**Kick-off: feed pushing robot for dairy barns**

Dairy farmers put forage out along the feed fence, and the cows toss it out of reach. Someone then pushes it back several times a day and night. We want a battery robot that does this to a timetable and, on some rounds, also clears leftovers off a wider strip. The fence is always on the robot's left.

**Work**
- Push feed lying up to 250 mm deep toward the fence, at 10 m/min or more.
- Packed feed can load the pushing face with 1.8 kN, square to it. The robot must carry that and hold its line.
- On demand, clear a strip at least 1.3 m wide. Whatever reaches out for this must stand 400 N.
- Do two rounds of a 400 m loop on one charge.

**Limits**
- When not clearing the wide strip: at most 1,350 mm long, 1,150 wide and 650 high, to pass gates and rails.
- Mass at most 450 kg.

**It must fit**
- Our guide wire, laid 15 to 25 mm deep in the floor.
- Our 24 V charging station. It has two sprung strips, 115 and 165 mm above the floor, which meet the robot's right flank.

**People and animals**
- Calves, cows and staff walk freely around it. A leg against any leading side must stop it at under 250 N.
- Staff must be able to push a dead robot out of the way by hand.

**Surroundings**
- Wet grooved concrete, manure, silage acid, ammonia and frost. Floors wear whatever rubs on them.

**Making it**
- Fifty a year, as a mid-priced product.
- We are a small farm machinery builder that works mainly in fabricated steel. The budget covers one simple forming tool and no more, and two fitters do all the assembly.

The designer's answer:

Axes: x to the robot's left, y to its tail, z up from the floor. Dimensions are in mm.

**1. What the loads ask for**
The fence is on the left, so feed has to travel left. 1.8 kN square to a slanted face splits into a part against travel and a part sideways, and both reach the tyres. Legs and feed touch the same face, so contact sensing must tell them apart.

**2. A fixed one-way plough**
- A rotating round skirt at the width limit would be 1,150 across. It has to turn on a ring of rollers or a large bearing, and leaves no straight flank on which to park a wide scraper.
- A symmetrical wedge sends half the feed away from the fence.
- I choose a fixed bow with its nose 188 right of centre and a face swept 26° to the left. A 45° sweep would slide feed more easily, but with the same nose and shoulder radii it adds about 200 of length, and 1,190 becomes nearly 1,390, over the limit.
- The face reaches 295 high, above the 250 of feed.

**3. Two driven wheels and a castor**
- One steered drive wheel carrying half of 400 kg would grip with about 1.2 kN at a friction of 0.6. The load's part against travel is 1,800 × cos 26° = 1,618 N.
- So two 300 wheels drive, 760 apart, with the batteries close behind them. The centre of mass is about 103 ahead of the axle and the castor 450 ahead, so the drive wheels carry 77 per cent.
- Speed: 3,000 rpm through 64:1 and 18:72 gives 11.7 rpm, or 11.0 m/min.
- Thrust: the drivers hold each wheel to 130 Nm, so 2 × 130 / 0.15 = 1,733 N. The motors could give 1.1 × 256 = 282 Nm before losses.
- Tipping: the push lifts the bow with 1,618 × 0.1525 = 247 Nm, and weight holds it down with 3,924 × 0.103 = 404 Nm. If more does lift it, two steel skids under the tail, 20 above the floor and 345 behind the axle, let the nose rise by 790 × 20 / 345 = 46. Without them the tail's lower edge, 40 up, would let it rise by 87.

**4. Gear cases that are also axle mounts**
- A wheel bolted straight to a gearbox would load its output bearing. Instead, each wheel shaft runs in two flange bearings on a pair of 10 plates.
- With all the weight on the drive wheels and peak thrust, a wheel carries 2.3 kN. The bearings are 85 apart and the wheel overhangs by 65, so the outer one takes 2.3 × 150 / 85 = 4.1 kN, before side load and tooth force. Its static rating is about 11 kN.
- Gearbox and bearing sit in bores cut in one set-up, which holds the 112.5 centre distance.
- A spring-applied brake sits on each motor. A twist-lock handle on the right flank lifts both, so that a dead robot can be pushed.

**5. A bow that feels a shin but not silage**
- Full push from feed 250 deep is 1,800 / (673 / cos 26° × 240) = 10.0 kPa, and about twice that at the floor if pressure grows with depth. Soft bumper foam trips at 10 kPa and would stop the robot at work.
- So 8 of reinforced rubber lies on a 4 switching mat that closes at 25 kPa. Whether packed lumps trip it has to be tested. I estimate that a shin trips it at about 190 N. A 70 wide leg flat along the face could take 70 × 260 × 0.025 = 455 N.
- Behind both is a rolled 15 steel former, welded to a 20 shelf. If the whole 1.8 kN lands on the former's foot, 175 below the shelf, over a width of 300, it gives 315 Nm / 11,250 mm³ = 28 MPa.
- A rubber lip behind the former reaches down to 2 above the floor. It has slots, so it can be set down as it wears.

**6. A folding flap for the wide strip**
- A fixed 1.3 m body breaks the width limit. A blade sliding out sideways needs guides in the dirt, across the space of wheels and batteries.
- A flap hinged ahead of the left wheel folds along the flank. Opened by 90°, its tip stands 1,009 from the centre line.
- A self-locking 2.5 kN screw actuator works a 120 lever. Its effective arm is 60 with the flap shut and 110 open, giving 150 and 275 Nm. 400 N at mid-flap needs 400 × 0.29 = 116 Nm.
- The flap stands proud of the body, so foam covers its steel from 150 up, above the leftovers, except beside the hinge. On a 70 wide leg it trips at 70 × 148 × 0.010 = 104 N.

**7. A hood that floats**
- Rails, gates and animals meet the robot above the skirt. The hood rides on two crossed slides with 30 of travel each way, centred by springs. A pair gives 58 N at rest and 70 N where the switches trip; friction comes on top.
- At 184 mm/s I allow 6 to trip and 19 to stop, which is 25 of the 30.
- The hood's rim overhangs the right flank, and the charging contacts end 36 inside it.

**8. Power, control and cables**
- Two 12 V, 100 Ah sealed batteries hold 2.4 kWh. Full push takes 1,618 × 0.184 = 298 W, or some 550 W from the batteries with losses and control. Two rounds of 36 minutes use about 0.7 kWh.
- Two stop channels open two contactors in series, and the brakes close.
- Two coils, 45 above the floor, follow the wire. They hang in plastic holders, clear of steel plate.
- Leads that cross a joint hang in slack loops. The hood's plug is undone from outside before the hood is lifted.

**Making, at fifty a year**
- Frame, panels and flap: S235 plate, laser-cut, welded where needed and powder coated. The flap's lever is S355. Threads and hinge seats are cut after welding.
- Gear case plates: laser-cut, then bored, and zinc plated.
- Shafts and hubs: turned C45. Gears: hobbed 16MnCr5, case-hardened.
- Skirt, lip and blade: laser-cut rubber sheet.
- Hood: vacuum-formed ABS, which uses the one forming tool. Its brackets and grips are printed in ABS and solvent-bonded.
- Bought: motors, gearboxes, brakes, bearings, wheels, castor, actuator, batteries, drivers, mat and bumper.

**Assembly and service**
1. Weld and coat the frame. Fit mat, skirt and lip.
2. Build both drives on the bench, lower them in, and add the wheels.
3. Fit castor, coils, mat monitor, drivers and contactors.
4. Hang the finished flap on its pin.
5. Fit the right rear corner panel and the flank's fittings that clamp through it, then slide the batteries in from the tail.
6. Close the other panels, pin the actuator, and fit deck, slides and control box.
7. Dress the hood on the bench, lower it onto four ball studs, lock it with two screws and plug it in.

A hatch in the deck reaches motors, drivers and contactors. The left wheel comes off with the flap open and its guard removed.

**Check against the brief**
The changes asked for below aren't yet in the model that follows; those for legs and for tipping hold up its release, and so does the buyer's answer on holding the line.
- Speed: met, 11.0 m/min.
- Feed depth: met, 295.
- 1.8 kN on the face: strength met in the former, 28 MPa against 235; its stitched welds have to be worked out. Holding the line: missed at full load. The slanted force turns the robot with 447 Nm, which asks 1,397 N of one wheel against 867 N rated. Without help from the feed's friction, it holds about 1.1 kN. More torque would raise that to about 1,800 × 0.6 × 1,715 / 1,397 = 1,326 N before that wheel, then under 1,715 N, spins, with sideways force left out. To the buyer: is 1.1 kN enough, or must bow and axle be laid out anew?
- Grip: missed at full load, to be tested below it. Full load needs a friction of about 0.5 if both wheels share it evenly, but the one wheel, under (3,924 − 157 / 0.45) / 2 = 1,788 N, needs 1,397 / 1,788 = 0.78 against the 0.6 assumed, before any sideways force.
- Wide strip: met, about 1,465 from blade tip to skirt.
- 400 N on the flap: met by the locked screw, which holds 299 Nm shut and 549 open against 400 × 0.565 = 226 at the tip; not yet shown for the flap's web, welds and hinge, which must be calculated.
- Size: met, 1,190 × 1,030 × 583, over bumper and stop button.
- Mass: about 400 kg estimated; to be weighed.
- Two rounds on a charge: met by calculation; to be tested.
- Wire and station: contact heights met, 115 and 165; tracking, with the coils 60 to 70 above the wire, and docking to be tested. To the buyer: do the strips reach 36 in under the hood's rim?
- Leg under 250 N: to be tested for a free shin; missed for a leg flat along the face, and for one trapped against the fence, which may see about 0.7 kN for a moment. Once the robot stands, the hood's springs give 107 N plus friction; the flap's foam, by then pressed in 22 of its 30, has no figure yet and needs its maker's force curve. The mat is solid along its foot and round its bolts, so it misses a toe, or a post squarely on a bolt head. A safety-rated radar that looks out above the feed must stop the robot before its bow touches a leg; telling legs from feed and fence has to be tested, and cows will slow the rounds. The open flap's rear face has no switch, so the robot backs only with the flap shut, except for a slow creep after a bump. That face needs a 10 kPa switching mat to stop the creep and the flap's closing, also over the edges of its top ledge and lower rail, which stand proud and would keep a leg off it; room for it has to be worked out.
- Pushing a dead robot: to be tested. Each 0.1 Nm of drag in a motor adds 0.1 × 256 / 0.15 = 171 N; if that is too heavy, the hubs need a release.
- Barn climate: sealed units and coatings chosen; to be tested. The charging contacts, their studs and their nuts are brass, which ammonia can crack under stress; they must become stainless steel.
- Floor wear: lip and blade can be set down by 8 and 12; their life is to be tested.
- Tooling: met, one forming tool; the rest are drilling and welding jigs. Assembly by two fitters: to be tested. Price: not costed.
- Also weak: peak thrust lifts the bow with 386 of the 404 Nm that hold it down, and about 1 kN on the tail's edge tips the robot. The skids catch it with the nose 46 up, but a foot under the bow is still at risk as it drops back. Ballast in the bow, within the mass limit, must be worked out before release. Where the floor's slope changes by more than 20 / 345 = 5.8 per cent, as at the foot of a ramp, they would take weight off the drive wheels. To the buyer: does the loop cross anything steeper?

design.py (build123d, millimetres) builds the pieces and their assembly, and ends with product, the parts list, where each made piece names the folder of its shop programs. Its other words: bodies: what moves as one, the first standing still; joins: how the copies of a body hold; joints: a tree, each at 0 in the pose drawn; stops: copies that meet at the end of a range; loops: pins that close a linkage; couples: gears, screws, belts and cables; rolls: how it runs on the floor; springs: their two ends; cables: drawn only; order: each copy with the way it comes from, and how far; show: about six seconds of the product at work; along: threaded on before the wire is fixed; window: a spring in windows of both bodies; yearly: how many are made in a year; spec: the ratings, loads, sizes and flows of such a product; drives: what moves each axis; unit: two parts of one bought reducer or screw. Part 1 of 4:

FILE: design.py
"""RPF 1000 feed pushing robot. x points to the robot's left, y to its tail, z up."""

import math
from functools import cache

from build123d import *


# ---- Plan: a one-way plough, its nose right of the centre line, its long face swept to the left
HALF, LENGTH = 485, 1190
TAIL = LENGTH / 2
NOSE_X, NOSE_R = -188, 165
SWEEP, LEFT_R = 26, 460
RIGHT_LEAN = 14
BODY_RIGHT, BODY_TAIL, RIGHT_R, TAIL_R = 465, 566, 60, 55  # the door and the right flank stand further inside the hood's rim than the hood can give

# ---- Hood: a level deck, a front slope and a bevel to each flank
HOOD_Z, HOOD_IN, HOOD_LEFT, HOOD_LEFT_R = 304, 6, 465, 450
HOOD_RIGHT, HOOD_RIGHT_R, HOOD_TAIL_R = 540, 400, 95  # it overhangs the charging contacts and makes the width 1030
HOOD_WALL, DRAFT = 5, 3
CROWN_Z, CROWN_Y, SLOPE = 550, 205, 14
LEFT_EDGE, LEFT_BEVEL = 205, 12.5
RIGHT_EDGE, RIGHT_BEVEL = -207, 32
RIDGE_R, EDGE_R = 160, 60
POD_X, POD_Y, POD_TURN = -58, -238, -10
POD_WIDE, POD_TOP, POD_LEAN, POD_FALL = 124, 550, 12, 17
POD_R, POD_BLEND = 19, 24
SONAR_UP, SONAR_PITCH, SONAR_D = 69, 20, 14
SONAR_EYES = [(-SONAR_PITCH / 2, 0), (SONAR_PITCH / 2, 0)]
BEZEL, BEZEL_SCREWS, BEZEL_BOSS, BEZEL_PILOT = (41, 23, 5), [(0, -7), (0, 7)], 5, 1.7
CONTROLS_X, STOP_Y, START_Y, KEYPAD_Y = 12, 315, 240, 444
KEYPAD = (144, 130, 2.5)
PANEL_HOLE = 22.3  # IEC 60947-5-1 mounting hole
LAMP_YS, LAMP_Z, LAMP_D, LAMP_HIGH, LAMP_THREAD, LAMP_NECK = (52, 185), 346, 62, 16, 12, 15
GRIP_X, GRIP_Z, GRIP_D, GRIP_DEEP, GRIP_WALL, GRIP_FLANGE = 130, 440, 70, 30, 3, 84  # two grips in the tail
VENT, VENT_PITCH, VENT_COUNT = (36, 6), 10, 4  # 16 cm2 in all let the batteries' gas out, to EN 62485
LOCK_Z, LOCK_HOLE = 352, 8  # a screw under each grip locks the hood to its carrier

# ---- Bow: places are measured along the outline, from its left shoulder
SKIRT_Z, SKIRT_TOP, SKIRT_T, SKIRT_RUN = 10, 295, 12, (4, 1640)
COLUMN_FIRST, COLUMN_PITCH, COLUMN_ZS = 137, 364, (258, 140)
ROW_FIRST, ROW_PITCH, ROW_COUNT, ROW_Z = 33, 121, 14, 50
NOSE_SCREWS, NOSE_THREAD = [(872, 211), (872, 200), (1001, 64)], 10
# The skirt stands proud of the hood, so it feels a leg itself: its inner layer is a switching mat, which a shin trips and feed doesn't
MAT_T, MAT_LEAD, MAT_OUTLET = 4, (740, 290), (8, 20, 24)  # its lead leaves over the former's top
FACE_T = SKIRT_T - MAT_T
MONITOR, MONITOR_HOLES, MONITOR_THREAD = (36, 70, 30), 60, 10  # the mat's monitor stands on the shelf, over the castor
MONITOR_PEG, PEG_PITCH = (5.3, 5), 50  # two pegs under it drop into holes in the shelf
FORMER_T, FORMER_Z, FORMER_RUN = 15, 35, (14, 1664)  # mat and skirt lie on it, and it takes the whole push
LIP_T, LIP_ZS, LIP_RUN = 6, (2, 68), (14, 1626)  # behind the former
STRIP_T, STRIP_HIGH = 3, 30
SLOT_PLAY = 8  # a slot of the bow is this much longer than wide

# ---- Three panels: over the right wheel, round the corner, and the battery door
PANEL_T, PANEL_RUN, PANEL_LAP, PANEL_ZS = 3, 1643, 1653, (110, 250)
SIDE_JOINT, TAIL_JOINT, PANEL_GAP, DOOR_END = 385, -370, 2, 434
COVER_R, COVER_ANGLE, COVER_WIDE = 156, 120, 133  # an arch on the side panel keeps a hand under the hood's rim off the wheel

# ---- Frame of laser-cut plate
PLATE, HEAVY, FLOOR_Z, FRAME_TOP, BAY_TOP = 10, 20, 40, 285, 288
FLOOR_TOP = FLOOR_Z + PLATE
BULKHEAD_Y, SHELF_Z, TOP_RIB_WIDE = -165, 210, 45
SHELF_TOP = SHELF_Z + HEAVY
BAY_X, BAY_YS = 312, (65, 335)
FLANK_X, BACK_Y, BACK_END = BODY_RIGHT - SKIRT_T, BODY_TAIL - SKIRT_T, 436
ARCH_Y, ARCH_WIDE, ARCH_TOP = 350, 180, FRAME_TOP - 2
FLANK_YS, FLANK_SCREWS = (ARCH_Y, 505), [(373, 90), (373, 265), (397, 275), (495, 70), (495, 275)]
TAIL_POST_SCREWS, TAIL_WALL_SCREWS = [[(x, z) for x in xs for z in (85, 265)] for xs in ((-381, -358), (420,))]
DOORWAY_X, TAIL_POST_X = 348, -405  # the doorway is open at the top: no steel stands over the poles as a battery slides out
GUARD_X, GUARD_T, GUARD_YS, GUARD_Z, GUARD_POST_YS = 440, 4, (80, 537), 66, (ARCH_Y, 420)
GUARD_SCREWS = [(y, z) for y in (372, 405) for z in (90, 260)]
LIFTING_EYE, SHACKLE_D, SHACKLE_Z = (-60, -400), 22, 256  # it is lifted by an eye in the bow and a hole in each arch wall
DRAIN_D, FLOOR_DRAINS, SHELF_DRAINS = 20, [(x, y) for x in (-160, 160) for y in (30, 355)], [(-290, -200), (300, -200)]
SKID_X, SKID_YS, SKID_Z = 300, (440, 470, 540, 550), 20  # two skids catch the tail when the bow lifts; they clear a change of slope of 5.8 per cent

# ---- Drive: two gearmotors tail to tail, each with a spur stage between two cheeks
TRACK, WHEEL_D, WHEEL_WIDE, AXLE_Y = 760, 300, 100, TAIL - 400
AXLE_Z = WHEEL_D / 2
MODULE, PINION_TEETH, GEAR_TEETH, BACKLASH, GEARBOX_RATIO = 2.5, 18, 72, 0.1, 64
MOTOR_Y = AXLE_Y - MODULE * (PINION_TEETH + GEAR_TEETH) / 2
CHEEK_X, CHEEK_YS, POST = 240, (10, ARCH_Y - 1), (45, 30, FRAME_TOP - FLOOR_TOP)
OUTER_CHEEK_X, POST_X = CHEEK_X + PLATE + POST[0], CHEEK_X + PLATE + POST[0] / 2
POST_YS = (CHEEK_YS[0] + POST[1] / 2, CHEEK_YS[1] - POST[1] / 2)
POST_SCREW_UPS, POST_DOWEL_UP, DOWEL_D = (40, 195), 120, 8
BEARING_D, BEARING_PCD, BEARING_FLANGE, BEARING_PILOT, BEARING_RING = 125, 100, 10, (80, 8), (-6, 32)  # UCFC 206
SHAFT_D, SHAFT_PLAY, COLLAR_D = 30, 0.02, 40
KEY, KEY_DEPTHS, KEYWAY_R = (36, 8, 7), (4, 3.3), 0.5  # DIN 6885 A 8 x 7: depth in shaft and hub
GEARBOX_SIDE, GEARBOX_PILOT, GEARBOX_PCD, OUTPUT_D = 90, 80, 100, 20  # 90 mm planetary flange
GEARBOX_LONG, MOTOR_LONG, BRAKE_LONG = 95, 90, 32
MOTOR_SIDE, MOTOR_FLANGE, MOTOR_PILOT, MOTOR_PCD, MOTOR_SHAFT = 80, 10, 70, 90, (14, 30)  # 80 mm servo flange
PINION_X, PINION_WIDE, PINION_KEY, PINION_KEY_DEPTHS = 256, 30, (22, 6, 6), (3.5, 2.8)  # DIN 6885 A 6 x 6
SHAFT_SHIM = (42, 30.1, 1)  # DIN 988, chosen so that the two bearings don't pull on each other
GEAR_X, GEAR_LONG, GEAR_WIDE, GEAR_HUB_D = CHEEK_X - BEARING_RING[0] + SHAFT_SHIM[2], 38, 25, 48
HUB_X, HUB_BOSS, HUB_FLANGE, HUB_PILOT = OUTER_CHEEK_X + PLATE + BEARING_RING[1], (54, 36), (125, 12), (60, 6)
DISC_X, WHEEL_PCD = HUB_X + HUB_BOSS[1] + HUB_FLANGE[1], 100
SHAFT_X, SHAFT_END = CHEEK_X - BEARING_RING[1] + 2, DISC_X + HUB_PILOT[1] - 1
COLLAR_XS = (GEAR_X + GEAR_LONG, OUTER_CHEEK_X + PLATE + BEARING_RING[0])
KEY_XS, SHAFT_THREAD = (GEAR_X + GEAR_LONG / 2, HUB_X + 24), 23
END_WASHER, KEEPER = (44, 5), (30, 4)

# ---- Castor and guide coils in the bow
CASTOR_Y, CASTOR_TRAIL, CASTOR_D, CASTOR_HIGH = AXLE_Y - 500, 50, 160, 200
CASTOR_PLATE, CASTOR_HOLES = (135, 110, 6), (105, 80)  # DIN EN 12532 plate
SHIM_T, SHIM_COUNT = 2, 5  # each shim moves the nose 3.5 up or down
COIL_X, COIL_Y, COIL_D, COIL_LONG, COIL_WAY_Z = 190, -250, 25, 65, 255
HOLDER, HOLDER_BORE, HOLDER_SOCKET, HOLDER_SCREWS, HOLDER_THREAD = (45, 130), 12, 30, 27, 13

# ---- Scraper flap on the left flank
# A switching bumper covers its steel above the blade and round its tip. It opens at 10 kPa, under 120 N on a 70 mm leg; leftovers lie lower and don't reach it
BUMPER_T, BUMPER_Z, BUMPER_Y, BUMPER_BEVEL, BUMPER_R = 30, 150, 76, (12, 44), 8  # it trips in 3 mm and gives 21 more, and the robot stands after 22
BUMPER_LEAD, BUMPER_OUTLET = (90, 250), (10, 9)
FLAP_X, FLAP_T, FLAP_YS, FLAP_Z, FLAP_TOP, LEDGE = 460, 4, (10, TAIL - BUMPER_T), 53, 298, 24
HINGE, HINGE_D, LUG_R, LEDGE_YS, LEDGE_TIP = Vector(444, 30), 20, 20, (150, 400), 20  # the wheel comes off past the hinge
HINGE_CAP, NOTCH_ZS, RAIL_BAR = (472, 70), (66, 260), 14  # the web is notched round the hinge's arms
HINGE_SPIGOT, HINGE_HEAD, HINGE_THREAD, HINGE_LIFT = (12, 9), (26, 2.5), 16, 1.5
BUSH_D, BUSH_FLANGE = 25, (34, 3)
BLADE_T, BLADE_Y, BLADE_ZS, BLADE_SCREW_Z, BLADE_SCREW_YS = 8, 54, (2, 130), 100, range(85, 536, 90)
LEVER, LEVER_ANGLE, FLAP_SWING = 120, 240, 90
ANCHOR, ANCHOR_WIDE, EYE_Z, EYE_D, EYE_WIDE = Vector(385, 500), 36, 335, 12, 26
PIN_BODY, PIN_SPIGOT, PIN_THREAD = 24, 16, 13
ACTUATOR_SHORTEST, ACTUATOR_STROKE = 400, 200  # its limit switches are set to the flap's two ends
BUFFER, BUFFER_Z, BUFFER_THREAD = (20, FLAP_X - FLAP_T - BACK_END), 200, 12

# ---- Deck, and the two crossed slides on which the hood floats
# At 184 mm/s the hood trips in 6 mm, relays and brakes take 19 more, and the robot stands after 25
THIN, SLIDE_GAP, FLOAT = 6, 8, 30
DECK_TOP = FRAME_TOP + THIN
FLOAT_Z = DECK_TOP + SLIDE_GAP
CARRIER_Z = FLOAT_Z + THIN + SLIDE_GAP
DECK_HALF, DECK_END, HATCH, HATCH_Y = OUTER_CHEEK_X + PLATE / 2, 383, (300, 290), 180
RIB_SCREWS = [(side * 180, BULKHEAD_Y + HEAVY + TOP_RIB_WIDE / 2) for side in (1, -1)]
RAIL_X, RAIL_WIDE, RAIL_YS, EAR, CARRIER_YS = 240, 50, (-135, 355), (255, -80, 110), (-245, 542)
CROSS_GUIDES = [(side * x, y) for x, y in (EAR[:2], (160, RAIL_YS[1])) for side in (1, -1)]
ALONG_GUIDES = [(side * RAIL_X, y) for y in RAIL_YS for side in (1, -1)]
CROSS_SPRINGS, ALONG_SPRINGS = [(side * 55, RAIL_YS[1]) for side in (1, -1)], [(side * RAIL_X, sum(RAIL_YS) / 2) for side in (1, -1)]
ROLLER, ROLLER_FLANGE, GUIDE_PLAY = (19, 6), (22, 1.5), 0.5  # F626
GUIDE_D, GUIDE_SPACER = 36, (10, 6.4, SLIDE_GAP + THIN + GUIDE_PLAY + ROLLER_FLANGE[1] - ROLLER[1])
SPRING_D, SPRING_WIRE, SPRING_COILS, SPRING_FREE, SPRING_FITTED, WINDOW = 22, 2, 18, 110, 80, 20.9  # a pair gives 58 N, 70 at the trip and 117 at the stop
SWITCH_X, SWITCH_YS, SWITCH_LONG, SWITCH_GAP, TONGUE, SWITCH_LEAD_X = 175, (60, 290), 55, 1.5, 8, 160
PADDLE, PADDLE_Y, PADDLE_GAP = (100, 40), 175, 5  # a hit from the bow slides the left paddle over its switch, one from the tail the right
STUD_IN, STUD_RUNS, ARM_WIDE, BAR_WIDE, BOND_LINE = 45, (570, 1420), 60, 44, 0.05
TAB_WIDE, TAB_LONG, TAB_R = 40, 38, 8
GREASE_POINTS = [(278, MOTOR_Y + 22), (-278, MOTOR_Y + 22)]

# ---- Supply and control
BATTERY, BATTERY_X, BATTERY_Y, POLE, BATTERY_LIP = (330, 172, 214), 177, 466, (135, -55, 6), 2  # 100 Ah block, M8 poles
POLE_Y, POLE_Z = BATTERY_Y + POLE[1], FLOOR_TOP + BATTERY[2] + POLE[2]
CLAMP_Y, TIE_XS, LINK_T, BATTERY_STOP = 479, (-350, 0, 350), 3, (680, 30)
DRIVER, DRIVER_X, DRIVER_Y, DRIVER_HOLES = (100, 130, 45), 100, 240, (80, 144)
CONTACTOR_YS, CONTACTOR_HOLES, CONTACTOR_STUDS = (285, 215), 72, 30
RESISTOR_Y, RESISTOR_HOLES = 165, [(-9, -10), (9, 10)]
DIODE_AT, DIODE_HOLES = (-375, 498), 66
DOCK_Y, DOCK_Z, DOCK_BLOCK, DOCK_BEVEL, DOCK_SCREWS = 450, 140, (40, 100, 110), 20, 64  # the contacts end 36 inside the hood's rim
CONTACT_PITCH, CONTACT_HEAD, CONTACT_BOSS, CONTACT_THREAD, CONTACT_SLEEVE = 50, (36, 8), (16, 20), 15, (20, 8.4, 25)
ISOLATOR_Z, RELEASE_AT, FUSE_AT, FUSE_BODY, FUSE_EAR = 245, (405, 235), (378, 220), (44, 20, 26), 32
SOCKET_AT, SOCKET_NECK, PLUG_ELBOW = (488, 225), 20, (30, 36)  # the hood's plug is undone from outside before the hood is lifted
FEED_Z, FEED_CLIP_XS, FEED_CLIP = 130, (30, 75), (13, 14)  # the main lead is clipped behind the right arch wall
BOX, BOX_Y, BOX_WALL, LID_HIGH, BOX_EARS, LID_SCREWS = (240, 160, 65), -60, 3, 22, (262, 110), (226, 146)
REAR_GLANDS = {"right driver": -90, "hood": -60, "plus": -30, "minus": 0, "contactors": 30, "actuator": 60, "left driver": 90}
FRONT_GLANDS = {"right coil": -60, "mat": -38, "left coil": 60}
GLAND_UP, SIDE_GLANDS, SOUNDER_X = 45, (36, 14, -8, -30), 20  # each side: three hood switches, then the bumper on the left and the brakes' switches on the right
BOARD, BOARD_UP, BOARD_HOLES = (204, 124, 1.6), 11, [(x, y) for x in (-96, 0, 96) for y in (-56, 56)]
HEADER_ROW, HEADER_COLUMN, HEADER_AHEAD, HEADER_HIGH, SUPPLY_HEADER = 42, 92, 10, 9, -10
JUNCTION_AT, JUNCTION, HARNESS_Y = (100, 380), (70, 60, 24), 360

PITCH = {3: 0.5, 4: 0.7, 5: 0.8, 6: 1, 8: 1.25, 10: 1.5, 12: 1.75}
CLEAR = {3: 3.4, 4: 4.5, 5: 5.5, 6: 6.6, 8: 9, 10: 11, 12: 13.5}
SIDES = (1, -1)
ON_BASE = (Align.CENTER, Align.CENTER, Align.MIN)


def tan(degrees):
    return math.tan(math.radians(degrees))


def way(degrees):
    return Vector(math.cos(math.radians(degrees)), math.sin(math.radians(degrees)))


# Each plan: how far it reaches to the left, the right and the tail, and the radii there
BODY_PLAN = (HALF, BODY_RIGHT, BODY_TAIL, LEFT_R, RIGHT_R, TAIL_R)
HOOD_PLAN = (HOOD_LEFT + HOOD_IN, HOOD_RIGHT + HOOD_IN, TAIL, HOOD_LEFT_R, HOOD_RIGHT_R, HOOD_TAIL_R)


def corners(inset=0, sizes=BODY_PLAN):
    """The plan's corners with their radii, clockwise from the left shoulder."""
    left, right, tail, left_r, right_r, tail_r = [size - inset for size in sizes]
    centre, reach = Vector(NOSE_X, NOSE_R - TAIL), NOSE_R - inset
    nose = centre + way(225 + (SWEEP + RIGHT_LEAN) / 2) * (reach / math.cos(math.radians(45 + (SWEEP - RIGHT_LEAN) / 2)))
    return [
        (Vector(left, nose.Y + (left - nose.X) * tan(SWEEP)), left_r),
        (nose, reach),
        (Vector(-right, nose.Y + (right + nose.X) / tan(RIGHT_LEAN)), right_r),
        (Vector(-right, tail), tail_r),
        (Vector(left, tail), tail_r),
    ]


def plan(inset=0, sizes=BODY_PLAN):
    with BuildSketch() as sketch:
        Polygon(*[point for point, _ in reversed(corners(inset, sizes))], align=None)
        for point, radius in corners(inset, sizes):
            fillet(sketch.vertices().sort_by_distance(point)[0], radius)
    return sketch.sketch


@cache
def legs():
    """The outline's arcs and straights: run at the start, length, start point, outward direction, radius."""
    turns, points, found, run, out = (90 - SWEEP, 90 + SWEEP - RIGHT_LEAN, RIGHT_LEAN, 90, 90), corners(), [], 0, 0
    for (point, radius), (after, after_radius), turn, after_turn in zip(points, points[1:], turns, turns[1:]):
        tangent, arc = radius * tan(turn / 2), radius * math.radians(turn)
        straight = (after - point).length - tangent - after_radius * tan(after_turn / 2)
        found.append((run, arc, point - way(out - 90) * tangent, out, radius))
        out -= turn
        straight += after_radius if len(found) == 7 else 0
        found.append((run + arc, straight, point + way(out - 90) * tangent, out, None))
        run += arc + straight
    return found


def station(run, inset=0, z=0):
    """The plane that touches the outline at that run: its z points outward, its x up."""
    first, _, start, out, radius = [leg for leg in legs() if leg[0] <= run + 1e-6][-1]
    if radius:
        centre, out = start - way(out) * radius, out - math.degrees((run - first) / radius)
        point = centre + way(out) * radius
    else:
        point = start + way(out - 90) * (run - first)
    return Plane(point - way(out) * inset + Vector(0, 0, z), x_dir=(0, 0, 1), z_dir=way(out))


def stretches(start, end):
    """The legs between two runs: from, to, radius."""
    return [(max(first, start), min(first + length, end), radius) for first, length, _, _, radius in legs() if first < end and first + length > start]


def band(start, end, inset, thick):
    """A strip that follows the outline, seen from above."""
    with BuildSketch() as sketch:
        with BuildLine():
            for depth in (inset, inset + thick):
                for a, b, radius in stretches(start, end):
                    points = [station(run, depth).origin for run in (a, (a + b) / 2, b)]
                    ThreePointArc(*points) if radius else Line(points[0], points[2])
            for run in (start, end):
                Line(station(run, inset).origin, station(run, inset + thick).origin)
        make_face()
    return sketch.sketch


def bent_strip(start, end, inset, thick, bottom, top, holes, slots):
    """A sheet rolled to the outline, with holes (run, z, width) and slots (run, z, width, degrees from level)."""
    section = band(start, end, inset, thick)
    with BuildPart() as strip:
        extrude(Plane.XY.offset(bottom) * section, top - bottom, dir=(0, 0, 1))
        for d in sorted({hole[2] for hole in holes}):
            with Locations(*[station(run, inset + thick / 2, z) for run, z, size in holes if size == d]):
                Cylinder(d / 2, thick + 4, mode=Mode.SUBTRACT)
        for run, z, d, turn in slots:
            with BuildSketch(station(run, inset + thick / 2, z)):
                SlotCenterToCenter(SLOT_PLAY, d, rotation=90 - turn)
            extrude(amount=thick, both=True, mode=Mode.SUBTRACT)
    return strip.part


def rounded(points, radius=5):
    """A plate's outline with all its corners rounded."""
    with BuildSketch() as sketch:
        with BuildLine():
            FilletPolyline(*points, radius=radius, close=True)
        make_face()
    return sketch.sketch


def slot(a, b, wide):
    """A round-ended bar from a to b."""
    a, b = Vector(a), Vector(b)
    with BuildSketch() as sketch:
        with Locations((a + b) / 2):
            SlotCenterToCenter((b - a).length, wide, rotation=math.degrees(math.atan2(b.Y - a.Y, b.X - a.X)))
    return sketch.sketch


def grid(x, y, centre=(0, 0)):
    """The corners of a bolt pattern."""
    return [(centre[0] + i * x / 2, centre[1] + j * y / 2) for i in SIDES for j in SIDES]


def bolt_circle(d, centre=(0, 0)):
    return grid(d / math.sqrt(2), d / math.sqrt(2), centre)


def holes(d, places):
    """Through holes in the part that is being built."""
    with Locations(*places):
        Hole(d / 2)


def boss(d, start, end, places=((0, 0),), mode=Mode.ADD):
    """A round feature along z on the part that is being built."""
    with Locations(*[(x, y, min(start, end)) for x, y in places]):
        Cylinder(d / 2, abs(end - start), align=ON_BASE, mode=mode)


def block(size, start, places=((0, 0),), radius=3, mode=Mode.ADD):
    """A block with rounded upright edges on the part that is being built."""
    with BuildSketch(Plane.XY.offset(start)) as section:
        with Locations(*places):
            RectangleRounded(size[0], size[1], radius)
    extrude(section.sketch, size[2], mode=mode)


def turned(profile):
    """A solid of revolution about z from its (radius, z) corners."""
    with BuildPart() as part:
        with BuildSketch(Plane.XZ):
            with BuildLine():
                Polyline(*profile, close=True)
            make_face()
        revolve()
    return part.part


def drill_tip(d):
    return d / 2 / tan(59)


def tap_drill(d):
    return round(d - PITCH[d] + 0.01, 1)


def drilled_depth(d, deep):
    """How deep the tap drill cuts to its full size for a thread of that depth."""
    return deep + math.ceil(2 * PITCH[d])


def blind_thread(d, deep, places):
    """Blind tapped holes that go in against the z of each plane."""
    core, floor = tap_drill(d), -drilled_depth(d, deep)
    tool = turned([(0, 0), (d / 2, 0), (d / 2, -deep), (core / 2, -deep), (core / 2, floor), (0, floor - drill_tip(core))])
    with Locations(*places):
        add(tool, mode=Mode.SUBTRACT)


def facing(point, normal):
    return Plane(point, z_dir=normal)


# ================================================================ Hood

POD = Plane(origin=(POD_X, POD_Y, CROWN_Z - (CROWN_Y - POD_Y) * tan(SLOPE)), x_dir=way(POD_TURN), z_dir=(0, 0, 1))
POD_FACE = Plane(POD.origin, x_dir=POD.x_dir, z_dir=Vector(0, 0, tan(POD_LEAN)) - POD.y_dir)
SONAR = Plane(POD_FACE.from_local_coords((0, SONAR_UP)), POD_FACE.x_dir, POD_FACE.z_dir)
CROWN = Plane.XY.offset(CROWN_Z)
STOP, START, KEYS = [CROWN.shift_origin((CONTROLS_X, y, CROWN_Z)) for y in (STOP_Y, START_Y, KEYPAD_Y)]
LAMPS = [Plane((HOOD_LEFT - (LAMP_Z - HOOD_Z) * tan(DRAFT), y, LAMP_Z), x_dir=(0, 1, 0), z_dir=(1, 0, tan(DRAFT))) for y in LAMP_YS]
GRIPS, LOCKS = [[Plane((side * GRIP_X, TAIL - HOOD_IN - (z - HOOD_Z) * tan(DRAFT), z), x_dir=(1, 0, 0), z_dir=(0, 1, tan(DRAFT))) for side in SIDES] for z in (GRIP_Z, LOCK_Z)]


def hood_holes():
    """Each opening of the hood: its plane and diameter."""
    eyes = [(SONAR.shift_origin(SONAR.from_local_coords(at)), SONAR_D + 1) for at in SONAR_EYES]
    screws = [(SONAR.shift_origin(SONAR.from_local_coords(at)), BEZEL_BOSS + 0.5) for at in BEZEL_SCREWS]
    tail = [*[(at, GRIP_D) for at in GRIPS], *[(at, LOCK_HOLE) for at in LOCKS]]
    return [*eyes, *screws, *tail, *[(at, PANEL_HOLE) for at in (STOP, START, KEYS)], *[(at, LAMP_THREAD + 1) for at in LAMPS]]


def pod_body(wall):
    """The sensor pod: a tapered block whose top falls back into the slope."""
    with BuildPart() as pod:
        with Locations(POD.location * Pos(0, 130, 50)):
            Box(200, 320, 200)
        faces = [Plane(POD.from_local_coords((side * POD_WIDE / 2, 0)), z_dir=POD.x_dir * side + Vector(0, 0, tan(POD_LEAN))) for side in (1, -1)]
        peak = POD_FACE.from_local_coords((0, (POD_TOP - POD.origin.Z) / POD_FACE.y_dir.Z))
        faces += [POD_FACE, Plane(peak, z_dir=POD.y_dir * tan(POD_FALL) + Vector(0, 0, 1))]
        for face in faces:
            split(bisect_by=face.offset(-wall), keep=Keep.BOTTOM)
        buried = pod.faces().sort_by(Axis.Z)[0].edges() + pod.faces().sort_by(Axis.Y)[-1].edges()
        fillet([edge for edge in pod.edges() if edge not in buried], POD_R - wall)
    return pod.part


@cache
def hood_body(wall=0, bottom=HOOD_Z):
    """The hood as a solid; with a wall, the room inside it."""
    with BuildPart() as roof:
        with Locations((0, 0, CROWN_Z - wall)):
            Box(1400, 1600, 700, align=(Align.CENTER, Align.CENTER, Align.MAX))
        for edge, normal in (((0, CROWN_Y), (0, -tan(SLOPE), 1)), ((LEFT_EDGE, 0), (tan(LEFT_BEVEL), 0, 1)), ((RIGHT_EDGE, 0), (-tan(RIGHT_BEVEL), 0, 1))):
            split(bisect_by=Plane((*edge, CROWN_Z), z_dir=normal).offset(-wall), keep=Keep.BOTTOM)
        fillet([edge for edge in roof.edges() if abs(edge.center().X) < 690 and abs(edge.center().Y) < 790], RIDGE_R - wall)
    inset = HOOD_IN + wall / math.cos(math.radians(DRAFT))
    rings = [Plane.XY.offset(z) * plan(inset + (z - HOOD_Z) * tan(DRAFT), HOOD_PLAN) for z in (HOOD_Z - 100, CROWN_Z + 50)]
    pod = pod_body(wall)
    with BuildPart() as hood:
        loft(rings, ruled=True)
        add(roof.part, mode=Mode.INTERSECT)
        roof_edges = [edge for face in hood.faces() if face.normal_at().Z > 0.3 for edge in face.edges()]
        fillet([edge for face in hood.faces() if abs(face.normal_at().Z) < 0.1 for edge in face.edges() if edge in roof_edges], EDGE_R - wall)
        add(pod)
        slope = hood.faces().filter_by(GeomType.PLANE).filter_by(lambda face: face.inner_wires())[0]
        fillet(slope.inner_wires()[0].edges(), POD_BLEND + wall)
        split(bisect_by=Plane.XY.offset(bottom))
    return hood.part


def make_hood():
    outside, room = hood_body(), hood_body(HOOD_WALL, HOOD_Z - 20)
    with BuildPart() as hood:
        add(outside)
        add(room, mode=Mode.SUBTRACT)
        for at, d in hood_holes():
            with Locations(at):
                Cylinder(d / 2, 3 * HOOD_WALL, mode=Mode.SUBTRACT)
    return hood.part


def make_sonar_bezel():
    long, wide, thick = BEZEL
    with BuildPart() as bezel:
        with BuildSketch():
            SlotOverall(long, wide)
        extrude(amount=thick)
        fillet(bezel.faces().sort_by(Axis.Z)[-1].edges(), 1.5)
        holes(SONAR_D + 0.6, SONAR_EYES)
        boss(BEZEL_BOSS, 0.5 - HOOD_WALL, 0, BEZEL_SCREWS)
        boss(BEZEL_PILOT, -HOOD_WALL, thick - 1, BEZEL_SCREWS, Mode.SUBTRACT)
    return bezel.part


def make_hood_bracket():
    """Bonded to the hood's wall; its grommet snaps over a ball stud of the carrier"""
    def wall(up):
        return STUD_IN - HOOD_IN - HOOD_WALL / math.cos(math.radians(DRAFT)) - BOND_LINE - (CARRIER_Z + THIN + up - HOOD_Z) * tan(DRAFT)

    with BuildPart() as bracket:
        with BuildSketch(Plane.XZ):
            Polygon((wall(7) - 5, 7), (wall(7), 7), (wall(25), 25), (wall(25) - 5, 25), align=None)
        extrude(amount=45, both=True)
        block((48, 48, 6), 7, [(8, 0)])
        with BuildSketch(Plane.XZ.offset(16), Plane.XZ.offset(-20)):
            Polygon((0, 12), (30, 12), (30, 24), align=None)
        extrude(amount=4)
        holes(14, [(0, 0)])
    return bracket.part


def make_hood_grip():
    """A finger cup, bonded in from behind; it widens outward to drain, and its floor is the vent"""
    spigot, seat, flange = GRIP_D / 2 - 0.2, -HOOD_WALL - BOND_LINE, GRIP_FLANGE / 2
    floor = GRIP_D / 2 - 4
    cup = turned([(0, -GRIP_DEEP), (floor, -GRIP_DEEP), (floor + 2, seat - 12), (flange, seat - 2), (flange, seat), (spigot, seat), (spigot, 0),
                  (GRIP_D / 2 - GRIP_WALL, 0), (floor - GRIP_WALL, GRIP_WALL - GRIP_DEEP), (0, GRIP_WALL - GRIP_DEEP)])
    with BuildPart() as grip:
        add(cup)
        with BuildSketch(Plane.XY.offset(-GRIP_DEEP)):
            with GridLocations(0, VENT_PITCH, 1, VENT_COUNT):
                SlotOverall(*VENT)
        extrude(amount=GRIP_WALL, mode=Mode.SUBTRACT)
    return grip.part


# ================================================================ Bow and panels

COLUMNS = [(run, z) for run in range(COLUMN_FIRST, SKIRT_RUN[1], COLUMN_PITCH) for z in COLUMN_ZS]
ROW = [(ROW_FIRST + k * ROW_PITCH, ROW_Z) for k in range(ROW_COUNT)]
FORMER_IN = SKIRT_T + FORMER_T
NOSE_SEATS = [station(run, SKIRT_T, z) for run, z in NOSE_SCREWS]


def flank_run(y):
    first, _, start, _, _ = legs()[5]
    return first + y - start.Y


def tail_run(x):
    first, _, start, _, _ = legs()[7]
    return first + x - start.X


BOLT_HOLES = [(*bolt, CLEAR[8]) for bolt in COLUMNS]
ROW_HOLES, NOSE_HOLES = [[(*screw, 6) for screw in screws] for screws in (ROW, NOSE_SCREWS)]
LAP_SCREWS = [(PANEL_LAP, z) for z in PANEL_ZS]
PANEL_SCREWS = [*LAP_SCREWS, *[(flank_run(y), z) for y, z in FLANK_SCREWS], *[(tail_run(x), z) for x, z in TAIL_POST_SCREWS + TAIL_WALL_SCREWS]]
CONTACT_ZS = [DOCK_Z + side * CONTACT_PITCH / 2 for side in SIDES]
DOCK_BOLTS = [(DOCK_Y + side * DOCK_SCREWS / 2, DOCK_Z) for side in SIDES]
FLANK_HOLES = [*[(DOCK_Y, z, CONTACT_SLEEVE[0] + 2) for z in CONTACT_ZS], *[(y, z, 10) for y, z in DOCK_BOLTS], (DOCK_Y, ISOLATOR_Z, 23), (*RELEASE_AT, 13), (*SOCKET_AT, 13)]
FUSE_SCREW = (FUSE_AT[0], FUSE_AT[1] - FUSE_EAR)


def panel(start, end):
    openings = [*[(*screw, 7.5) for screw in PANEL_SCREWS], *[(flank_run(y), z, d) for y, z, d in FLANK_HOLES]]
    return (start, end, SKIRT_T - PANEL_T, PANEL_T, FLOOR_Z, SKIRT_TOP, [hole for hole in openings if start < hole[0] < end], [])


# Each strip: first and last run, inset, thickness, bottom, top, holes, slots
SKIRT_HOLES = [*BOLT_HOLES, *NOSE_HOLES, *ROW_HOLES]
SKIRT = (*SKIRT_RUN, 0, FACE_T, SKIRT_Z, SKIRT_TOP, SKIRT_HOLES, [])
MAT = (*SKIRT_RUN, FACE_T, MAT_T, FORMER_Z, SKIRT_TOP, SKIRT_HOLES, [])
FORMER_TAPS = [*[(*bolt, 8) for bolt in COLUMNS], *[(*screw, 6) for screw in LAP_SCREWS]]
FORMER = (*FORMER_RUN, SKIRT_T, FORMER_T, FORMER_Z, FRAME_TOP, [*FORMER_TAPS, *ROW_HOLES], [])
LIP = (*LIP_RUN, FORMER_IN, LIP_T, *LIP_ZS, [], [(run, z + SLOT_PLAY / 2, d, 90) for run, z, d in ROW_HOLES])
LIP_STRIP = (*LIP_RUN, FORMER_IN + LIP_T, STRIP_T, ROW_Z - STRIP_HIGH / 2, ROW_Z + STRIP_HIGH / 2, ROW_HOLES, [])
SIDE_PANEL = panel(PANEL_RUN, flank_run(SIDE_JOINT - PANEL_GAP / 2))
CORNER_PANEL = panel(flank_run(SIDE_JOINT + PANEL_GAP / 2), tail_run(TAIL_JOINT - PANEL_GAP / 2))
BATTERY_DOOR = panel(tail_run(TAIL_JOINT + PANEL_GAP / 2), tail_run(DOOR_END))


def make_skirt():
    """Fabric-reinforced rubber: the plough's wearing face, bolted to the former over the switching mat."""
    return bent_strip(*SKIRT)


def make_bow_former():
    shell = bent_strip(*FORMER)
    with BuildPart() as former:
        add(shell)
        blind_thread(5, NOSE_THREAD, NOSE_SEATS)
    return former.part


def make_wear_lip():
    """Its slots let it be set down as it wears."""
    return bent_strip(*LIP)


def make_lip_strip():
    return bent_strip(*LIP_STRIP)


def make_side_panel():
    return bent_strip(*SIDE_PANEL)


def make_wheel_cover():
    with BuildPart() as cover:
        with BuildSketch(Plane.XZ):
            with Locations((COVER_R, 0)):
                Rectangle(PANEL_T, COVER_WIDE, align=Align.MIN)
        revolve(revolution_arc=COVER_ANGLE)
    return cover.part


def make_corner_panel():
    return bent_strip(*CORNER_PANEL)


def make_battery_door():
    return bent_strip(*BATTERY_DOOR)


def make_wheel_guard():
    """Shuts the left wheel's bay while the flap stands open."""
    outline = rounded([(GUARD_YS[0], GUARD_Z), (GUARD_YS[1], GUARD_Z), (GUARD_YS[1], FRAME_TOP), (GUARD_YS[0], FRAME_TOP)], 10)
    with BuildPart() as guard:
        extrude(outline, GUARD_T, dir=(0, 0, 1))
        holes(7.5, GUARD_SCREWS)
    return guard.part


# ================================================================ Frame

POSTS = [(side * POST_X, y) for side in SIDES for y in POST_YS]
TIES = [(x, CLAMP_Y) for x in TIE_XS]
DRIVER_SCREWS = [place for side in SIDES for place in grid(*DRIVER_HOLES, (side * DRIVER_X, DRIVER_Y))]
CONTACTOR_SCREWS = [(side * CONTACTOR_HOLES / 2, y) for y in CONTACTOR_YS for side in SIDES]
RESISTOR_SCREWS = [(x, RESISTOR_Y + y) for x, y in RESISTOR_HOLES]
DIODE_SCREWS = [(DIODE_AT[0], DIODE_AT[1] + side * DIODE_HOLES / 2) for side in SIDES]
FLOOR_TAPS = {8: TIES, 5: DRIVER_SCREWS + CONTACTOR_SCREWS + DIODE_SCREWS, 3: RESISTOR_SCREWS}
CASTOR_BOLTS = grid(*CASTOR_HOLES, (0, CASTOR_Y))
COILS = [(side * COIL_X, COIL_Y) for side in SIDES]
COIL_SCREWS = [(x + side * HOLDER_SCREWS / 2, y) for x, y in COILS for side in SIDES]
MONITOR_EARS = [(side * MONITOR_HOLES / 2, 0) for side in SIDES]
MONITOR_SEATS = [facing((x, CASTOR_Y, HEAVY), (0, 0, 1)) for x, _ in MONITOR_EARS]
MONITOR_PEGS = [(0, side * PEG_PITCH / 2) for side in SIDES]
PEG_HOLES = [(x, CASTOR_Y + y) for x, y in MONITOR_PEGS]
HINGE_AT, HINGE_SEAT = (HINGE.X, HINGE.Y), HINGE_SPIGOT[0]


def make_floor_plate():
    front, lug_root = BULKHEAD_Y - PLATE, HINGE.Y - LUG_R
    left = [(370, front), (405, -90), (420, -10), (420, lug_root), (HINGE.X - 5, lug_root), (HINGE.X - 5, BAY_YS[0]), (BAY_X, BAY_YS[0]), (BAY_X, BAY_YS[1]), (GUARD_X, BAY_YS[1]), (GUARD_X, BACK_Y)]
    right = [(TAIL_R - BODY_RIGHT, BACK_Y), (-FLANK_X, FLANK_YS[1] + 8), (-FLANK_X, BAY_YS[1]), (-BAY_X, BAY_YS[1]), (-BAY_X, BAY_YS[0]), (-400, BAY_YS[0]), (-345, front)]
    outline, lug = rounded(left + right), slot((420, HINGE.Y), HINGE, 2 * LUG_R)
    with BuildPart() as floor:
        with BuildSketch():
            add([outline, lug])
        extrude(amount=PLATE)
        holes(CLEAR[10], POSTS)
        holes(HINGE_SEAT, [HINGE_AT])
        holes(DRAIN_D, FLOOR_DRAINS)
        for d, places in FLOOR_TAPS.items():
            holes(d, places)
    return floor.part


def ahead_of(y, inset=FORMER_IN):
    """What the former encloses ahead of a line across the robot."""
    inside = plan(inset)
    with BuildSketch() as sketch:
        add(inside)
        split(bisect_by=Plane.XZ.offset(-y))
    return sketch.sketch


def make_bulkhead():
    """Its lower corners are cut back round the wear lip and its nuts."""
    span = ahead_of(BULKHEAD_Y).bounding_box()
    left, right, step = math.floor(span.max.X), math.ceil(span.min.X), LIP_ZS[1] + 32
    outline = rounded([(right + 50, FLOOR_TOP), (left - 55, FLOOR_TOP), (left, step), (left, FRAME_TOP), (right, FRAME_TOP), (right, step)], 2)
    with BuildPart() as bulkhead:
        extrude(outline, HEAVY, dir=(0, 0, 1))
    return bulkhead.part


def make_bow_shelf():
    outline = ahead_of(BULKHEAD_Y)
    with BuildPart() as shelf:
        extrude(outline, HEAVY, dir=(0, 0, 1))
        holes(10, CASTOR_BOLTS)
        holes(12, [LIFTING_EYE])
        holes(DRAIN_D, SHELF_DRAINS)
        holes(HOLDER_BORE, COILS)
        holes(CLEAR[5], COIL_SCREWS + PEG_HOLES)
        blind_thread(5, MONITOR_THREAD, MONITOR_SEATS)
    return shelf.part


def make_top_rib():
    """Runs behind the bulkhead, and on the left reaches back as the flap's upper hinge lug."""
    front, root = BULKHEAD_Y + HEAVY, HINGE.Y - LUG_R
    back = front + TOP_RIB_WIDE
    outline = rounded([(-500, front), (500, front), (500, -16), (420, -16), (420, root), (HINGE.X - 5, root), (HINGE.X - 5, HINGE.Y + LUG_R), (395, HINGE.Y + LUG_R), (360, HINGE.Y - 15), (360, back + 30), (330, back), (-500, back)])
    inside, lug = plan(FORMER_IN), slot((420, HINGE.Y), HINGE, 2 * LUG_R)
    with BuildPart() as rib:
        with BuildSketch():
            add(outline)
            add(inside, mode=Mode.INTERSECT)
            add(lug)
        extrude(amount=PLATE)
        holes(HINGE_D, [HINGE_AT])
        holes(8, RIB_SCREWS)
    return rib.part


BUFFER_SEAT = Plane((BACK_END, BUFFER_Z, PLATE / 2), z_dir=(1, 0, 0))


def make_tail_wall():
    """Left of the batteries' doorway; it carries the door, the actuator's anchor and the flap's buffer."""
    outline = rounded([(DOORWAY_X, FLOOR_TOP), (BACK_END, FLOOR_TOP), (BACK_END, BAY_TOP), (DOORWAY_X, BAY_TOP)], 3)
    with BuildPart() as wall:
        extrude(outline, PLATE, dir=(0, 0, 1))
        holes(6, TAIL_WALL_SCREWS)
        blind_thread(6, BUFFER_THREAD, [BUFFER_SEAT])
    return wall.part


def make_tail_post():
    """Right of the doorway, under the joint of door and corner panel."""
    outline = rounded([(TAIL_POST_X, FLOOR_TOP), (-DOORWAY_X, FLOOR_TOP), (-DOORWAY_X, BAY_TOP), (TAIL_POST_X, BAY_TOP)], 3)
    with BuildPart() as post:
        extrude(outline, PLATE, dir=(0, 0, 1))
        holes(6, TAIL_POST_SCREWS)
    return post.part


def make_guard_post():
    outline = rounded([(GUARD_POST_YS[0], FLOOR_TOP), (GUARD_POST_YS[1], FLOOR_TOP), (GUARD_POST_YS[1], FRAME_TOP), (GUARD_POST_YS[0], FRAME_TOP)], 2)
    with BuildPart() as post:
        extrude(outline, PLATE, dir=(0, 0, 1))
        holes(6, GUARD_SCREWS)
    return post.part


def make_flank_post():
    """Carries the charging block, the isolator, the brakes' release handle, the hood's socket and the control fuse."""
    outline = rounded([(FLANK_YS[0], FLOOR_TOP), (FLANK_YS[1], FLOOR_TOP), (FLANK_YS[1], BAY_TOP), (FLANK_YS[0], BAY_TOP)], 2)
    with BuildPart() as post:
        extrude(outline, PLATE, dir=(0, 0, 1))
        for y, z, d in FLANK_HOLES:
            holes(d, [(y, z)])
        holes(6, FLANK_SCREWS)
        holes(5, [FUSE_SCREW])
    return post.part


FEED_CLIP_SCREWS = [(x, FEED_Z + FEED_CLIP[1]) for x in FEED_CLIP_XS]


def make_arch_wall():
    """Shuts a wheel's bay off from the batteries and their leads."""
    with BuildPart() as wall:
        block((ARCH_WIDE, ARCH_TOP - FLOOR_TOP, PLATE), 0, [(0, (ARCH_TOP + FLOOR_TOP) / 2)], radius=2)
        holes(SHACKLE_D, [(0, SHACKLE_Z)])
        holes(5, FEED_CLIP_SCREWS)
    return wall.part


def make_battery_stop():
    with BuildPart() as stop:
        block((*BATTERY_STOP, PLATE), 0, [(0, FLOOR_TOP + BATTERY_STOP[1] / 2)], radius=2)
    return stop.part


def make_tail_skid():
    """Stands under the floor plate, with both ends sloped so that it rides over ridges."""
    front, low_front, low_back, back = SKID_YS
    outline = rounded([(front, FLOOR_Z), (low_front, SKID_Z), (low_back, SKID_Z), (back, FLOOR_Z)], 2)
    with BuildPart() as skid:
        extrude(outline, PLATE, dir=(0, 0, 1))
    return skid.part


def make_anchor_gusset():
    """Ties the tail wall to the left arch wall."""
    front, back = ARCH_Y + PLATE, BACK_Y - PLATE
    outline = rounded([(front, FLOOR_TOP), (back, FLOOR_TOP), (back, BAY_TOP), (ANCHOR.Y - 25, BAY_TOP), (front, AXLE_Z)], 2)
    with BuildPart() as gusset:
        extrude(outline, PLATE, dir=(0, 0, 1))
    return gusset.part


def make_anchor_plate():
    with BuildPart() as anchor:
        long = BACK_Y - ANCHOR.Y + 30
        block((ANCHOR_WIDE, long, PLATE), 0, [(0, long / 2 - 30)], radius=8)
        holes(PIN_SPIGOT + 0.3, [(0, 0)])
    return anchor.part


def make_castor_shim():
    with BuildPart() as shim:
        block((CASTOR_PLATE[0] + 6, CASTOR_PLATE[1] + 6, SHIM_T), 0, radius=12)
        holes(CLEAR[10], grid(*CASTOR_HOLES))
    return shim.part


HOLDER_SET_SCREW = Plane((0, HOLDER[0] / 2, HOLDER_SOCKET / 2), z_dir=(0, 1, 0))
HOLDER_TOPS = [facing((side * HOLDER_SCREWS / 2, 0, HOLDER[1]), (0, 0, 1)) for side in SIDES]
HOLDER_OUTSIDE = [(HOLDER[0] / 2 - 1, 0), (HOLDER[0] / 2, 1), (HOLDER[0] / 2, HOLDER[1] - 1), (HOLDER[0] / 2 - 1, HOLDER[1])]
HOLDER_INSIDE = [(COIL_D / 2 + 0.6, 0), (COIL_D / 2 + 0.1, 0.5), (COIL_D / 2 + 0.1, HOLDER_SOCKET), (HOLDER_BORE / 2, HOLDER_SOCKET), (HOLDER_BORE / 2, HOLDER[1])]


def make_coil_holder():
    """Plastic, so that the coil hangs clear of all steel."""
    body = turned(HOLDER_OUTSIDE + HOLDER_INSIDE[::-1])
    with BuildPart() as holder:
        add(body)
        blind_thread(5, HOLDER_THREAD, HOLDER_TOPS)
        with Locations(HOLDER_SET_SCREW):
            Cylinder(2.5, 24, mode=Mode.SUBTRACT)
    return holder.part


# ================================================================ Drive

BEARING_BOLTS = bolt_circle(BEARING_PCD, (AXLE_Y, AXLE_Z))
GEARBOX_SCREWS = bolt_circle(GEARBOX_PCD, (MOTOR_Y, AXLE_Z))

CHEEK_SCREWS = [(y, FLOOR_TOP + up) for y in POST_YS for up in POST_SCREW_UPS]
CHEEK_DOWELS = [(y, FLOOR_TOP + POST_DOWEL_UP) for y in POST_YS]
DOWEL_SLIP, DOWEL_PRESS = DOWEL_D + 0.05, DOWEL_D - 0.03


def make_outer_cheek():
    with BuildPart() as cheek:
        block((CHEEK_YS[1] - CHEEK_YS[0], POST[2], PLATE), 0, [(sum(CHEEK_YS) / 2, FLOOR_TOP + POST[2] / 2)], radius=5)
        holes(BEARING_PILOT[0], [(AXLE_Y, AXLE_Z)])
        holes(10, BEARING_BOLTS)
        holes(CLEAR[10], CHEEK_SCREWS)
        holes(DOWEL_SLIP, CHEEK_DOWELS)
    return cheek.part


def make_inner_cheek():
    blank = make_outer_cheek()
    with BuildPart() as cheek:
        add(blank)
        holes(GEARBOX_PILOT, [(MOTOR_Y, AXLE_Z)])
        holes(CLEAR[6], GEARBOX_SCREWS)
    return cheek.part


POST_FOOT, POST_HEAD = (10, 19, facing((0, 0, 0), (0, 0, -1))), (8, 15, facing((0, 0, POST[2]), (0, 0, 1)))


def make_case_post():
    """Spaces the cheeks and shuts the gear case at each end."""
    with BuildPart() as post:
        Box(*POST, align=ON_BASE)
        holes(10, [facing((0, 0, up), (1, 0, 0)) for up in POST_SCREW_UPS])
        holes(DOWEL_PRESS, [facing((0, 0, POST_DOWEL_UP), (1, 0, 0))])
        for d, deep, face in (POST_FOOT, POST_HEAD):
            blind_thread(d, deep, [face])
    return post.part


def spur(teeth):
    """Involute teeth of 20 degrees, the first on x, with rounded roots."""
    pitch = MODULE * teeth / 2
    base, tip, root, round_off = pitch * math.cos(math.radians(20)), pitch + MODULE, pitch - 1.25 * MODULE, (0.3 + 3 / teeth) * MODULE

    def half_tooth(r):
        press = math.acos(min(base / r, 1))
        return math.degrees((math.pi * MODULE / 2 - BACKLASH) / 2 / pitch + tan(20) - math.radians(20) - math.tan(press) + press)

    foot = root + round_off
    toe, step = half_tooth(foot) + math.degrees(0.8 * round_off / root), 360 / teeth
    radii = [foot + (tip - foot) * k / 5 for k in range(6)]
    with BuildSketch() as sketch:
        with BuildLine():
            for centre in (k * step for k in range(teeth)):
                for hand in SIDES:
                    Spline(*[way(centre + hand * half_tooth(r)) * r for r in radii])
                    RadiusArc(way(centre + hand * half_tooth(foot)) * foot, way(centre + hand * toe) * root, hand * round_off)
                Line(way(centre - half_tooth(tip)) * tip, way(centre + half_tooth(tip)) * tip)
                Line(way(centre + toe) * root, way(centre + step - toe) * root)
        make_face()
    return sketch.sketch


def bore_profile(d, long):
    """A through bore with a lead-in at each end."""
    return [(d / 2 + 0.5, 0), (d / 2, 0.5), (d / 2, long - 0.5), (d / 2 + 0.5, long)]


def keyed_bore(d, long, key_wide, key_deep):
    """A bore with a DIN 6885 keyway toward x, in the part that is being built."""
    add(turned([(0, 0), *bore_profile(d, long), (0, long)]), mode=Mode.SUBTRACT)
    block((2 * key_wide, key_wide, long), 0, [(d / 2 + key_deep - key_wide, 0)], KEYWAY_R, Mode.SUBTRACT)


def make_pinion():
    teeth = spur(PINION_TEETH)
    with BuildPart() as pinion:
        extrude(teeth, PINION_WIDE, dir=(0, 0, 1))
        keyed_bore(OUTPUT_D, PINION_WIDE, PINION_KEY[1], PINION_KEY_DEPTHS[1])
    return pinion.part


GEAR_SIDE = GEAR_LONG - GEAR_WIDE
GEAR_HUB = [(GEAR_HUB_D / 2 - 1, 0), (GEAR_HUB_D / 2, 1), (GEAR_HUB_D / 2, GEAR_SIDE - 1), (GEAR_HUB_D / 2 + 1, GEAR_SIDE)]


def make_gear():
    teeth, hub = spur(GEAR_TEETH), turned([(0, 0), *GEAR_HUB, (0, GEAR_SIDE)])
    with BuildPart() as gear:
        extrude(Plane.XY.offset(GEAR_SIDE) * teeth, GEAR_WIDE, dir=(0, 0, 1))
        add(hub)
        keyed_bore(SHAFT_D, GEAR_LONG, KEY[1], KEY_DEPTHS[1])
    return gear.part


def key_seat(z, shaft_d, key, deep):
    """A round-ended keyway toward x, in the shaft that is being built."""
    with BuildSketch(Plane((shaft_d / 2 - deep, 0, z), x_dir=(0, 0, 1), z_dir=(1, 0, 0))) as seat:
        SlotOverall(key[0], key[1])
    extrude(seat.sketch, deep + 1, mode=Mode.SUBTRACT)


SHAFT_LONG, SEAT_R = SHAFT_END - SHAFT_X, (SHAFT_D - SHAFT_PLAY) / 2
SHAFT_OUTSIDE = [
    (SEAT_R - 1, 0), (SEAT_R, 1), (SEAT_R, COLLAR_XS[0] - SHAFT_X), (COLLAR_D / 2, COLLAR_XS[0] - SHAFT_X),
    (COLLAR_D / 2, COLLAR_XS[1] - SHAFT_X), (SEAT_R, COLLAR_XS[1] - SHAFT_X), (SEAT_R, SHAFT_LONG - 1), (SEAT_R - 1, SHAFT_LONG),
]


def make_wheel_shaft():
    body = turned([(0, 0), *SHAFT_OUTSIDE, (0, SHAFT_LONG)])
    with BuildPart() as shaft:
        add(body)
        blind_thread(10, SHAFT_THREAD, [facing((0, 0, 0), (0, 0, -1)), facing((0, 0, SHAFT_LONG), (0, 0, 1))])
        for x in KEY_XS:
            key_seat(x - SHAFT_X, SHAFT_D, KEY, KEY_DEPTHS[0])
    return shaft.part


HUB_FACE = HUB_BOSS[1] + HUB_FLANGE[1]
HUB_LONG = HUB_FACE + HUB_PILOT[1]
HUB_OUTSIDE = [
    (20, 0), (HUB_BOSS[0] / 2, 7), (HUB_BOSS[0] / 2, HUB_BOSS[1]), (HUB_FLANGE[0] / 2 - 1, HUB_BOSS[1]), (HUB_FLANGE[0] / 2, HUB_BOSS[1] + 1), (HUB_FLANGE[0] / 2, HUB_FACE - 1),
    (HUB_FLANGE[0] / 2 - 1, HUB_FACE), (HUB_PILOT[0] / 2, HUB_FACE), (HUB_PILOT[0] / 2, HUB_LONG - 1), (HUB_PILOT[0] / 2 - 1, HUB_LONG),
]


def make_hub():
    body = turned([(0, 0), *HUB_OUTSIDE, (0, HUB_LONG)])
    with BuildPart() as hub:
        add(body)
        keyed_bore(SHAFT_D, HUB_LONG, KEY[1], KEY_DEPTHS[1])
        holes(10, bolt_circle(WHEEL_PCD))
    return hub.part


def ring(outside, inside, thick):
    with BuildPart() as part:
        boss(outside, 0, thick)
        holes(inside, [(0, 0)])
    return part.part


def make_end_washer():
    return ring(END_WASHER[0], CLEAR[10], END_WASHER[1])


def make_keeper_washer():
    return ring(KEEPER[0], CLEAR[6], KEEPER[1])


# ================================================================ Flap

WEB_X, LEVER_Z = FLAP_X - FLAP_T, FLAP_TOP - PLATE
LEVER_TIP = HINGE + way(LEVER_ANGLE) * LEVER
ROD_OUT = (LEVER_TIP - ANCHOR).length
BLADE_SCREWS = [(y, BLADE_SCREW_Z) for y in BLADE_SCREW_YS]


def make_flap_carrier():
    """The web stands flush beside the ledge and is welded from below, which leaves a seam along the top."""
    (front, end), (low, high) = FLAP_YS, NOTCH_ZS
    outline = rounded([(front, low), (BLADE_Y, low), (BLADE_Y, FLAP_Z), (end, FLAP_Z), (end, FLAP_TOP), (BUMPER_Y, FLAP_TOP), (BUMPER_Y, high), (front, high)], 3)
    with BuildPart() as carrier:
        extrude(outline, FLAP_T, dir=(0, 0, 1))
        holes(CLEAR[6], BLADE_SCREWS)
        holes(BUMPER_OUTLET[0] + 2, [BUMPER_LEAD])
    return carrier.part


def make_flap_lever():
    """The actuator's lever and the flap's top ledge in one plate, so that no weld carries the hinge's moment."""
    heel = HINGE.X - LUG_R - 8
    ledge = rounded([(HINGE.X, FLAP_YS[0]), (HINGE_CAP[0], FLAP_YS[0]), HINGE_CAP, (WEB_X, HINGE_CAP[1]), (WEB_X, FLAP_YS[1]), (FLAP_X - LEDGE_TIP, FLAP_YS[1]),
                     *[(FLAP_X - LEDGE, y) for y in reversed(LEDGE_YS)], (heel, HINGE.Y), (heel, FLAP_YS[0] - 10)], 4)
    arm = slot(HINGE, LEVER_TIP, 2 * LUG_R)
    with BuildPart() as lever:
        with BuildSketch():
            add([ledge, arm])
        extrude(amount=PLATE)
        holes(BUSH_D, [HINGE_AT])
        holes(PIN_SPIGOT + 0.3, [LEVER_TIP])
    return lever.part


def make_flap_rail():
    """The lower hinge arm, which runs on along the web as a stiffener."""
    end = FLAP_YS[1] - 35
    bar = rounded([(HINGE.X - LUG_R, HINGE.Y - 5), (WEB_X, HINGE.Y - 5), (WEB_X, end), (WEB_X - RAIL_BAR, end), (WEB_X - RAIL_BAR, HINGE.Y + 50)], 4)
    with BuildPart() as rail:
        extrude(bar, PLATE, dir=(0, 0, 1))
        boss(2 * LUG_R, 0, PLATE, [HINGE_AT])
        holes(BUSH_D, [HINGE_AT])
    return rail.part


def make_flap_blade():
    """Its slots let it be set down as it wears."""
    with BuildPart() as blade:
        block((TAIL - BLADE_Y, BLADE_ZS[1] - BLADE_ZS[0], BLADE_T), 0, [((TAIL + BLADE_Y) / 2, sum(BLADE_ZS) / 2)], radius=5)
        with BuildSketch():
            with Locations(*[(y, z + 6) for y, z in BLADE_SCREWS]):
                SlotCenterToCenter(12, 8, rotation=90)
        extrude(amount=BLADE_T, mode=Mode.SUBTRACT)
    return blade.part


def make_blade_strip():
    first, last = BLADE_SCREW_YS[0], BLADE_SCREW_YS[-1]
    with BuildPart() as strip:
        block((last - first + 50, STRIP_HIGH, STRIP_T), 0, [((first + last) / 2, BLADE_SCREW_Z)], radius=6)
        holes(CLEAR[6], BLADE_SCREWS)
    return strip.part


BUSH_LONG, BUSH_R = BUSH_FLANGE[1] + PLATE, BUSH_D / 2 + 0.045  # pressed in; its flange is shut in between arm and lug
BUSH_OUTSIDE = [(BUSH_FLANGE[0] / 2, 0), (BUSH_FLANGE[0] / 2, BUSH_FLANGE[1]), (BUSH_R, BUSH_FLANGE[1]), (BUSH_R, BUSH_LONG - 0.5), (BUSH_R - 0.5, BUSH_LONG)]
BUSH_BORE = HINGE_D + 0.2


def make_flap_bush():
    return turned(BUSH_OUTSIDE + bore_profile(BUSH_BORE, BUSH_LONG)[::-1])


HINGE_Z, HINGE_R, SPIGOT_R = FLOOR_TOP - HINGE_SPIGOT[1], HINGE_D / 2 - 0.03, HINGE_SEAT / 2 - 0.03
HINGE_NECK = FLAP_TOP + HINGE_LIFT - HINGE_Z
HINGE_OUTSIDE = [
    (SPIGOT_R - 0.5, 0), (SPIGOT_R, 0.5), (SPIGOT_R, HINGE_SPIGOT[1]), (HINGE_R - 1, HINGE_SPIGOT[1]), (HINGE_R, HINGE_SPIGOT[1] + 1),
    (HINGE_R, HINGE_NECK), (HINGE_HEAD[0] / 2, HINGE_NECK), (HINGE_HEAD[0] / 2, HINGE_NECK + HINGE_HEAD[1] - 1), (HINGE_HEAD[0] / 2 - 1, HINGE_NECK + HINGE_HEAD[1]),
]


def make_hinge_pin():
    body = turned([(0, 0), *HINGE_OUTSIDE, (0, HINGE_OUTSIDE[-1][1])])
    with BuildPart() as pin:
        add(body)
        blind_thread(6, HINGE_THREAD, [facing((0, 0, 0), (0, 0, -1))])
    return pin.part
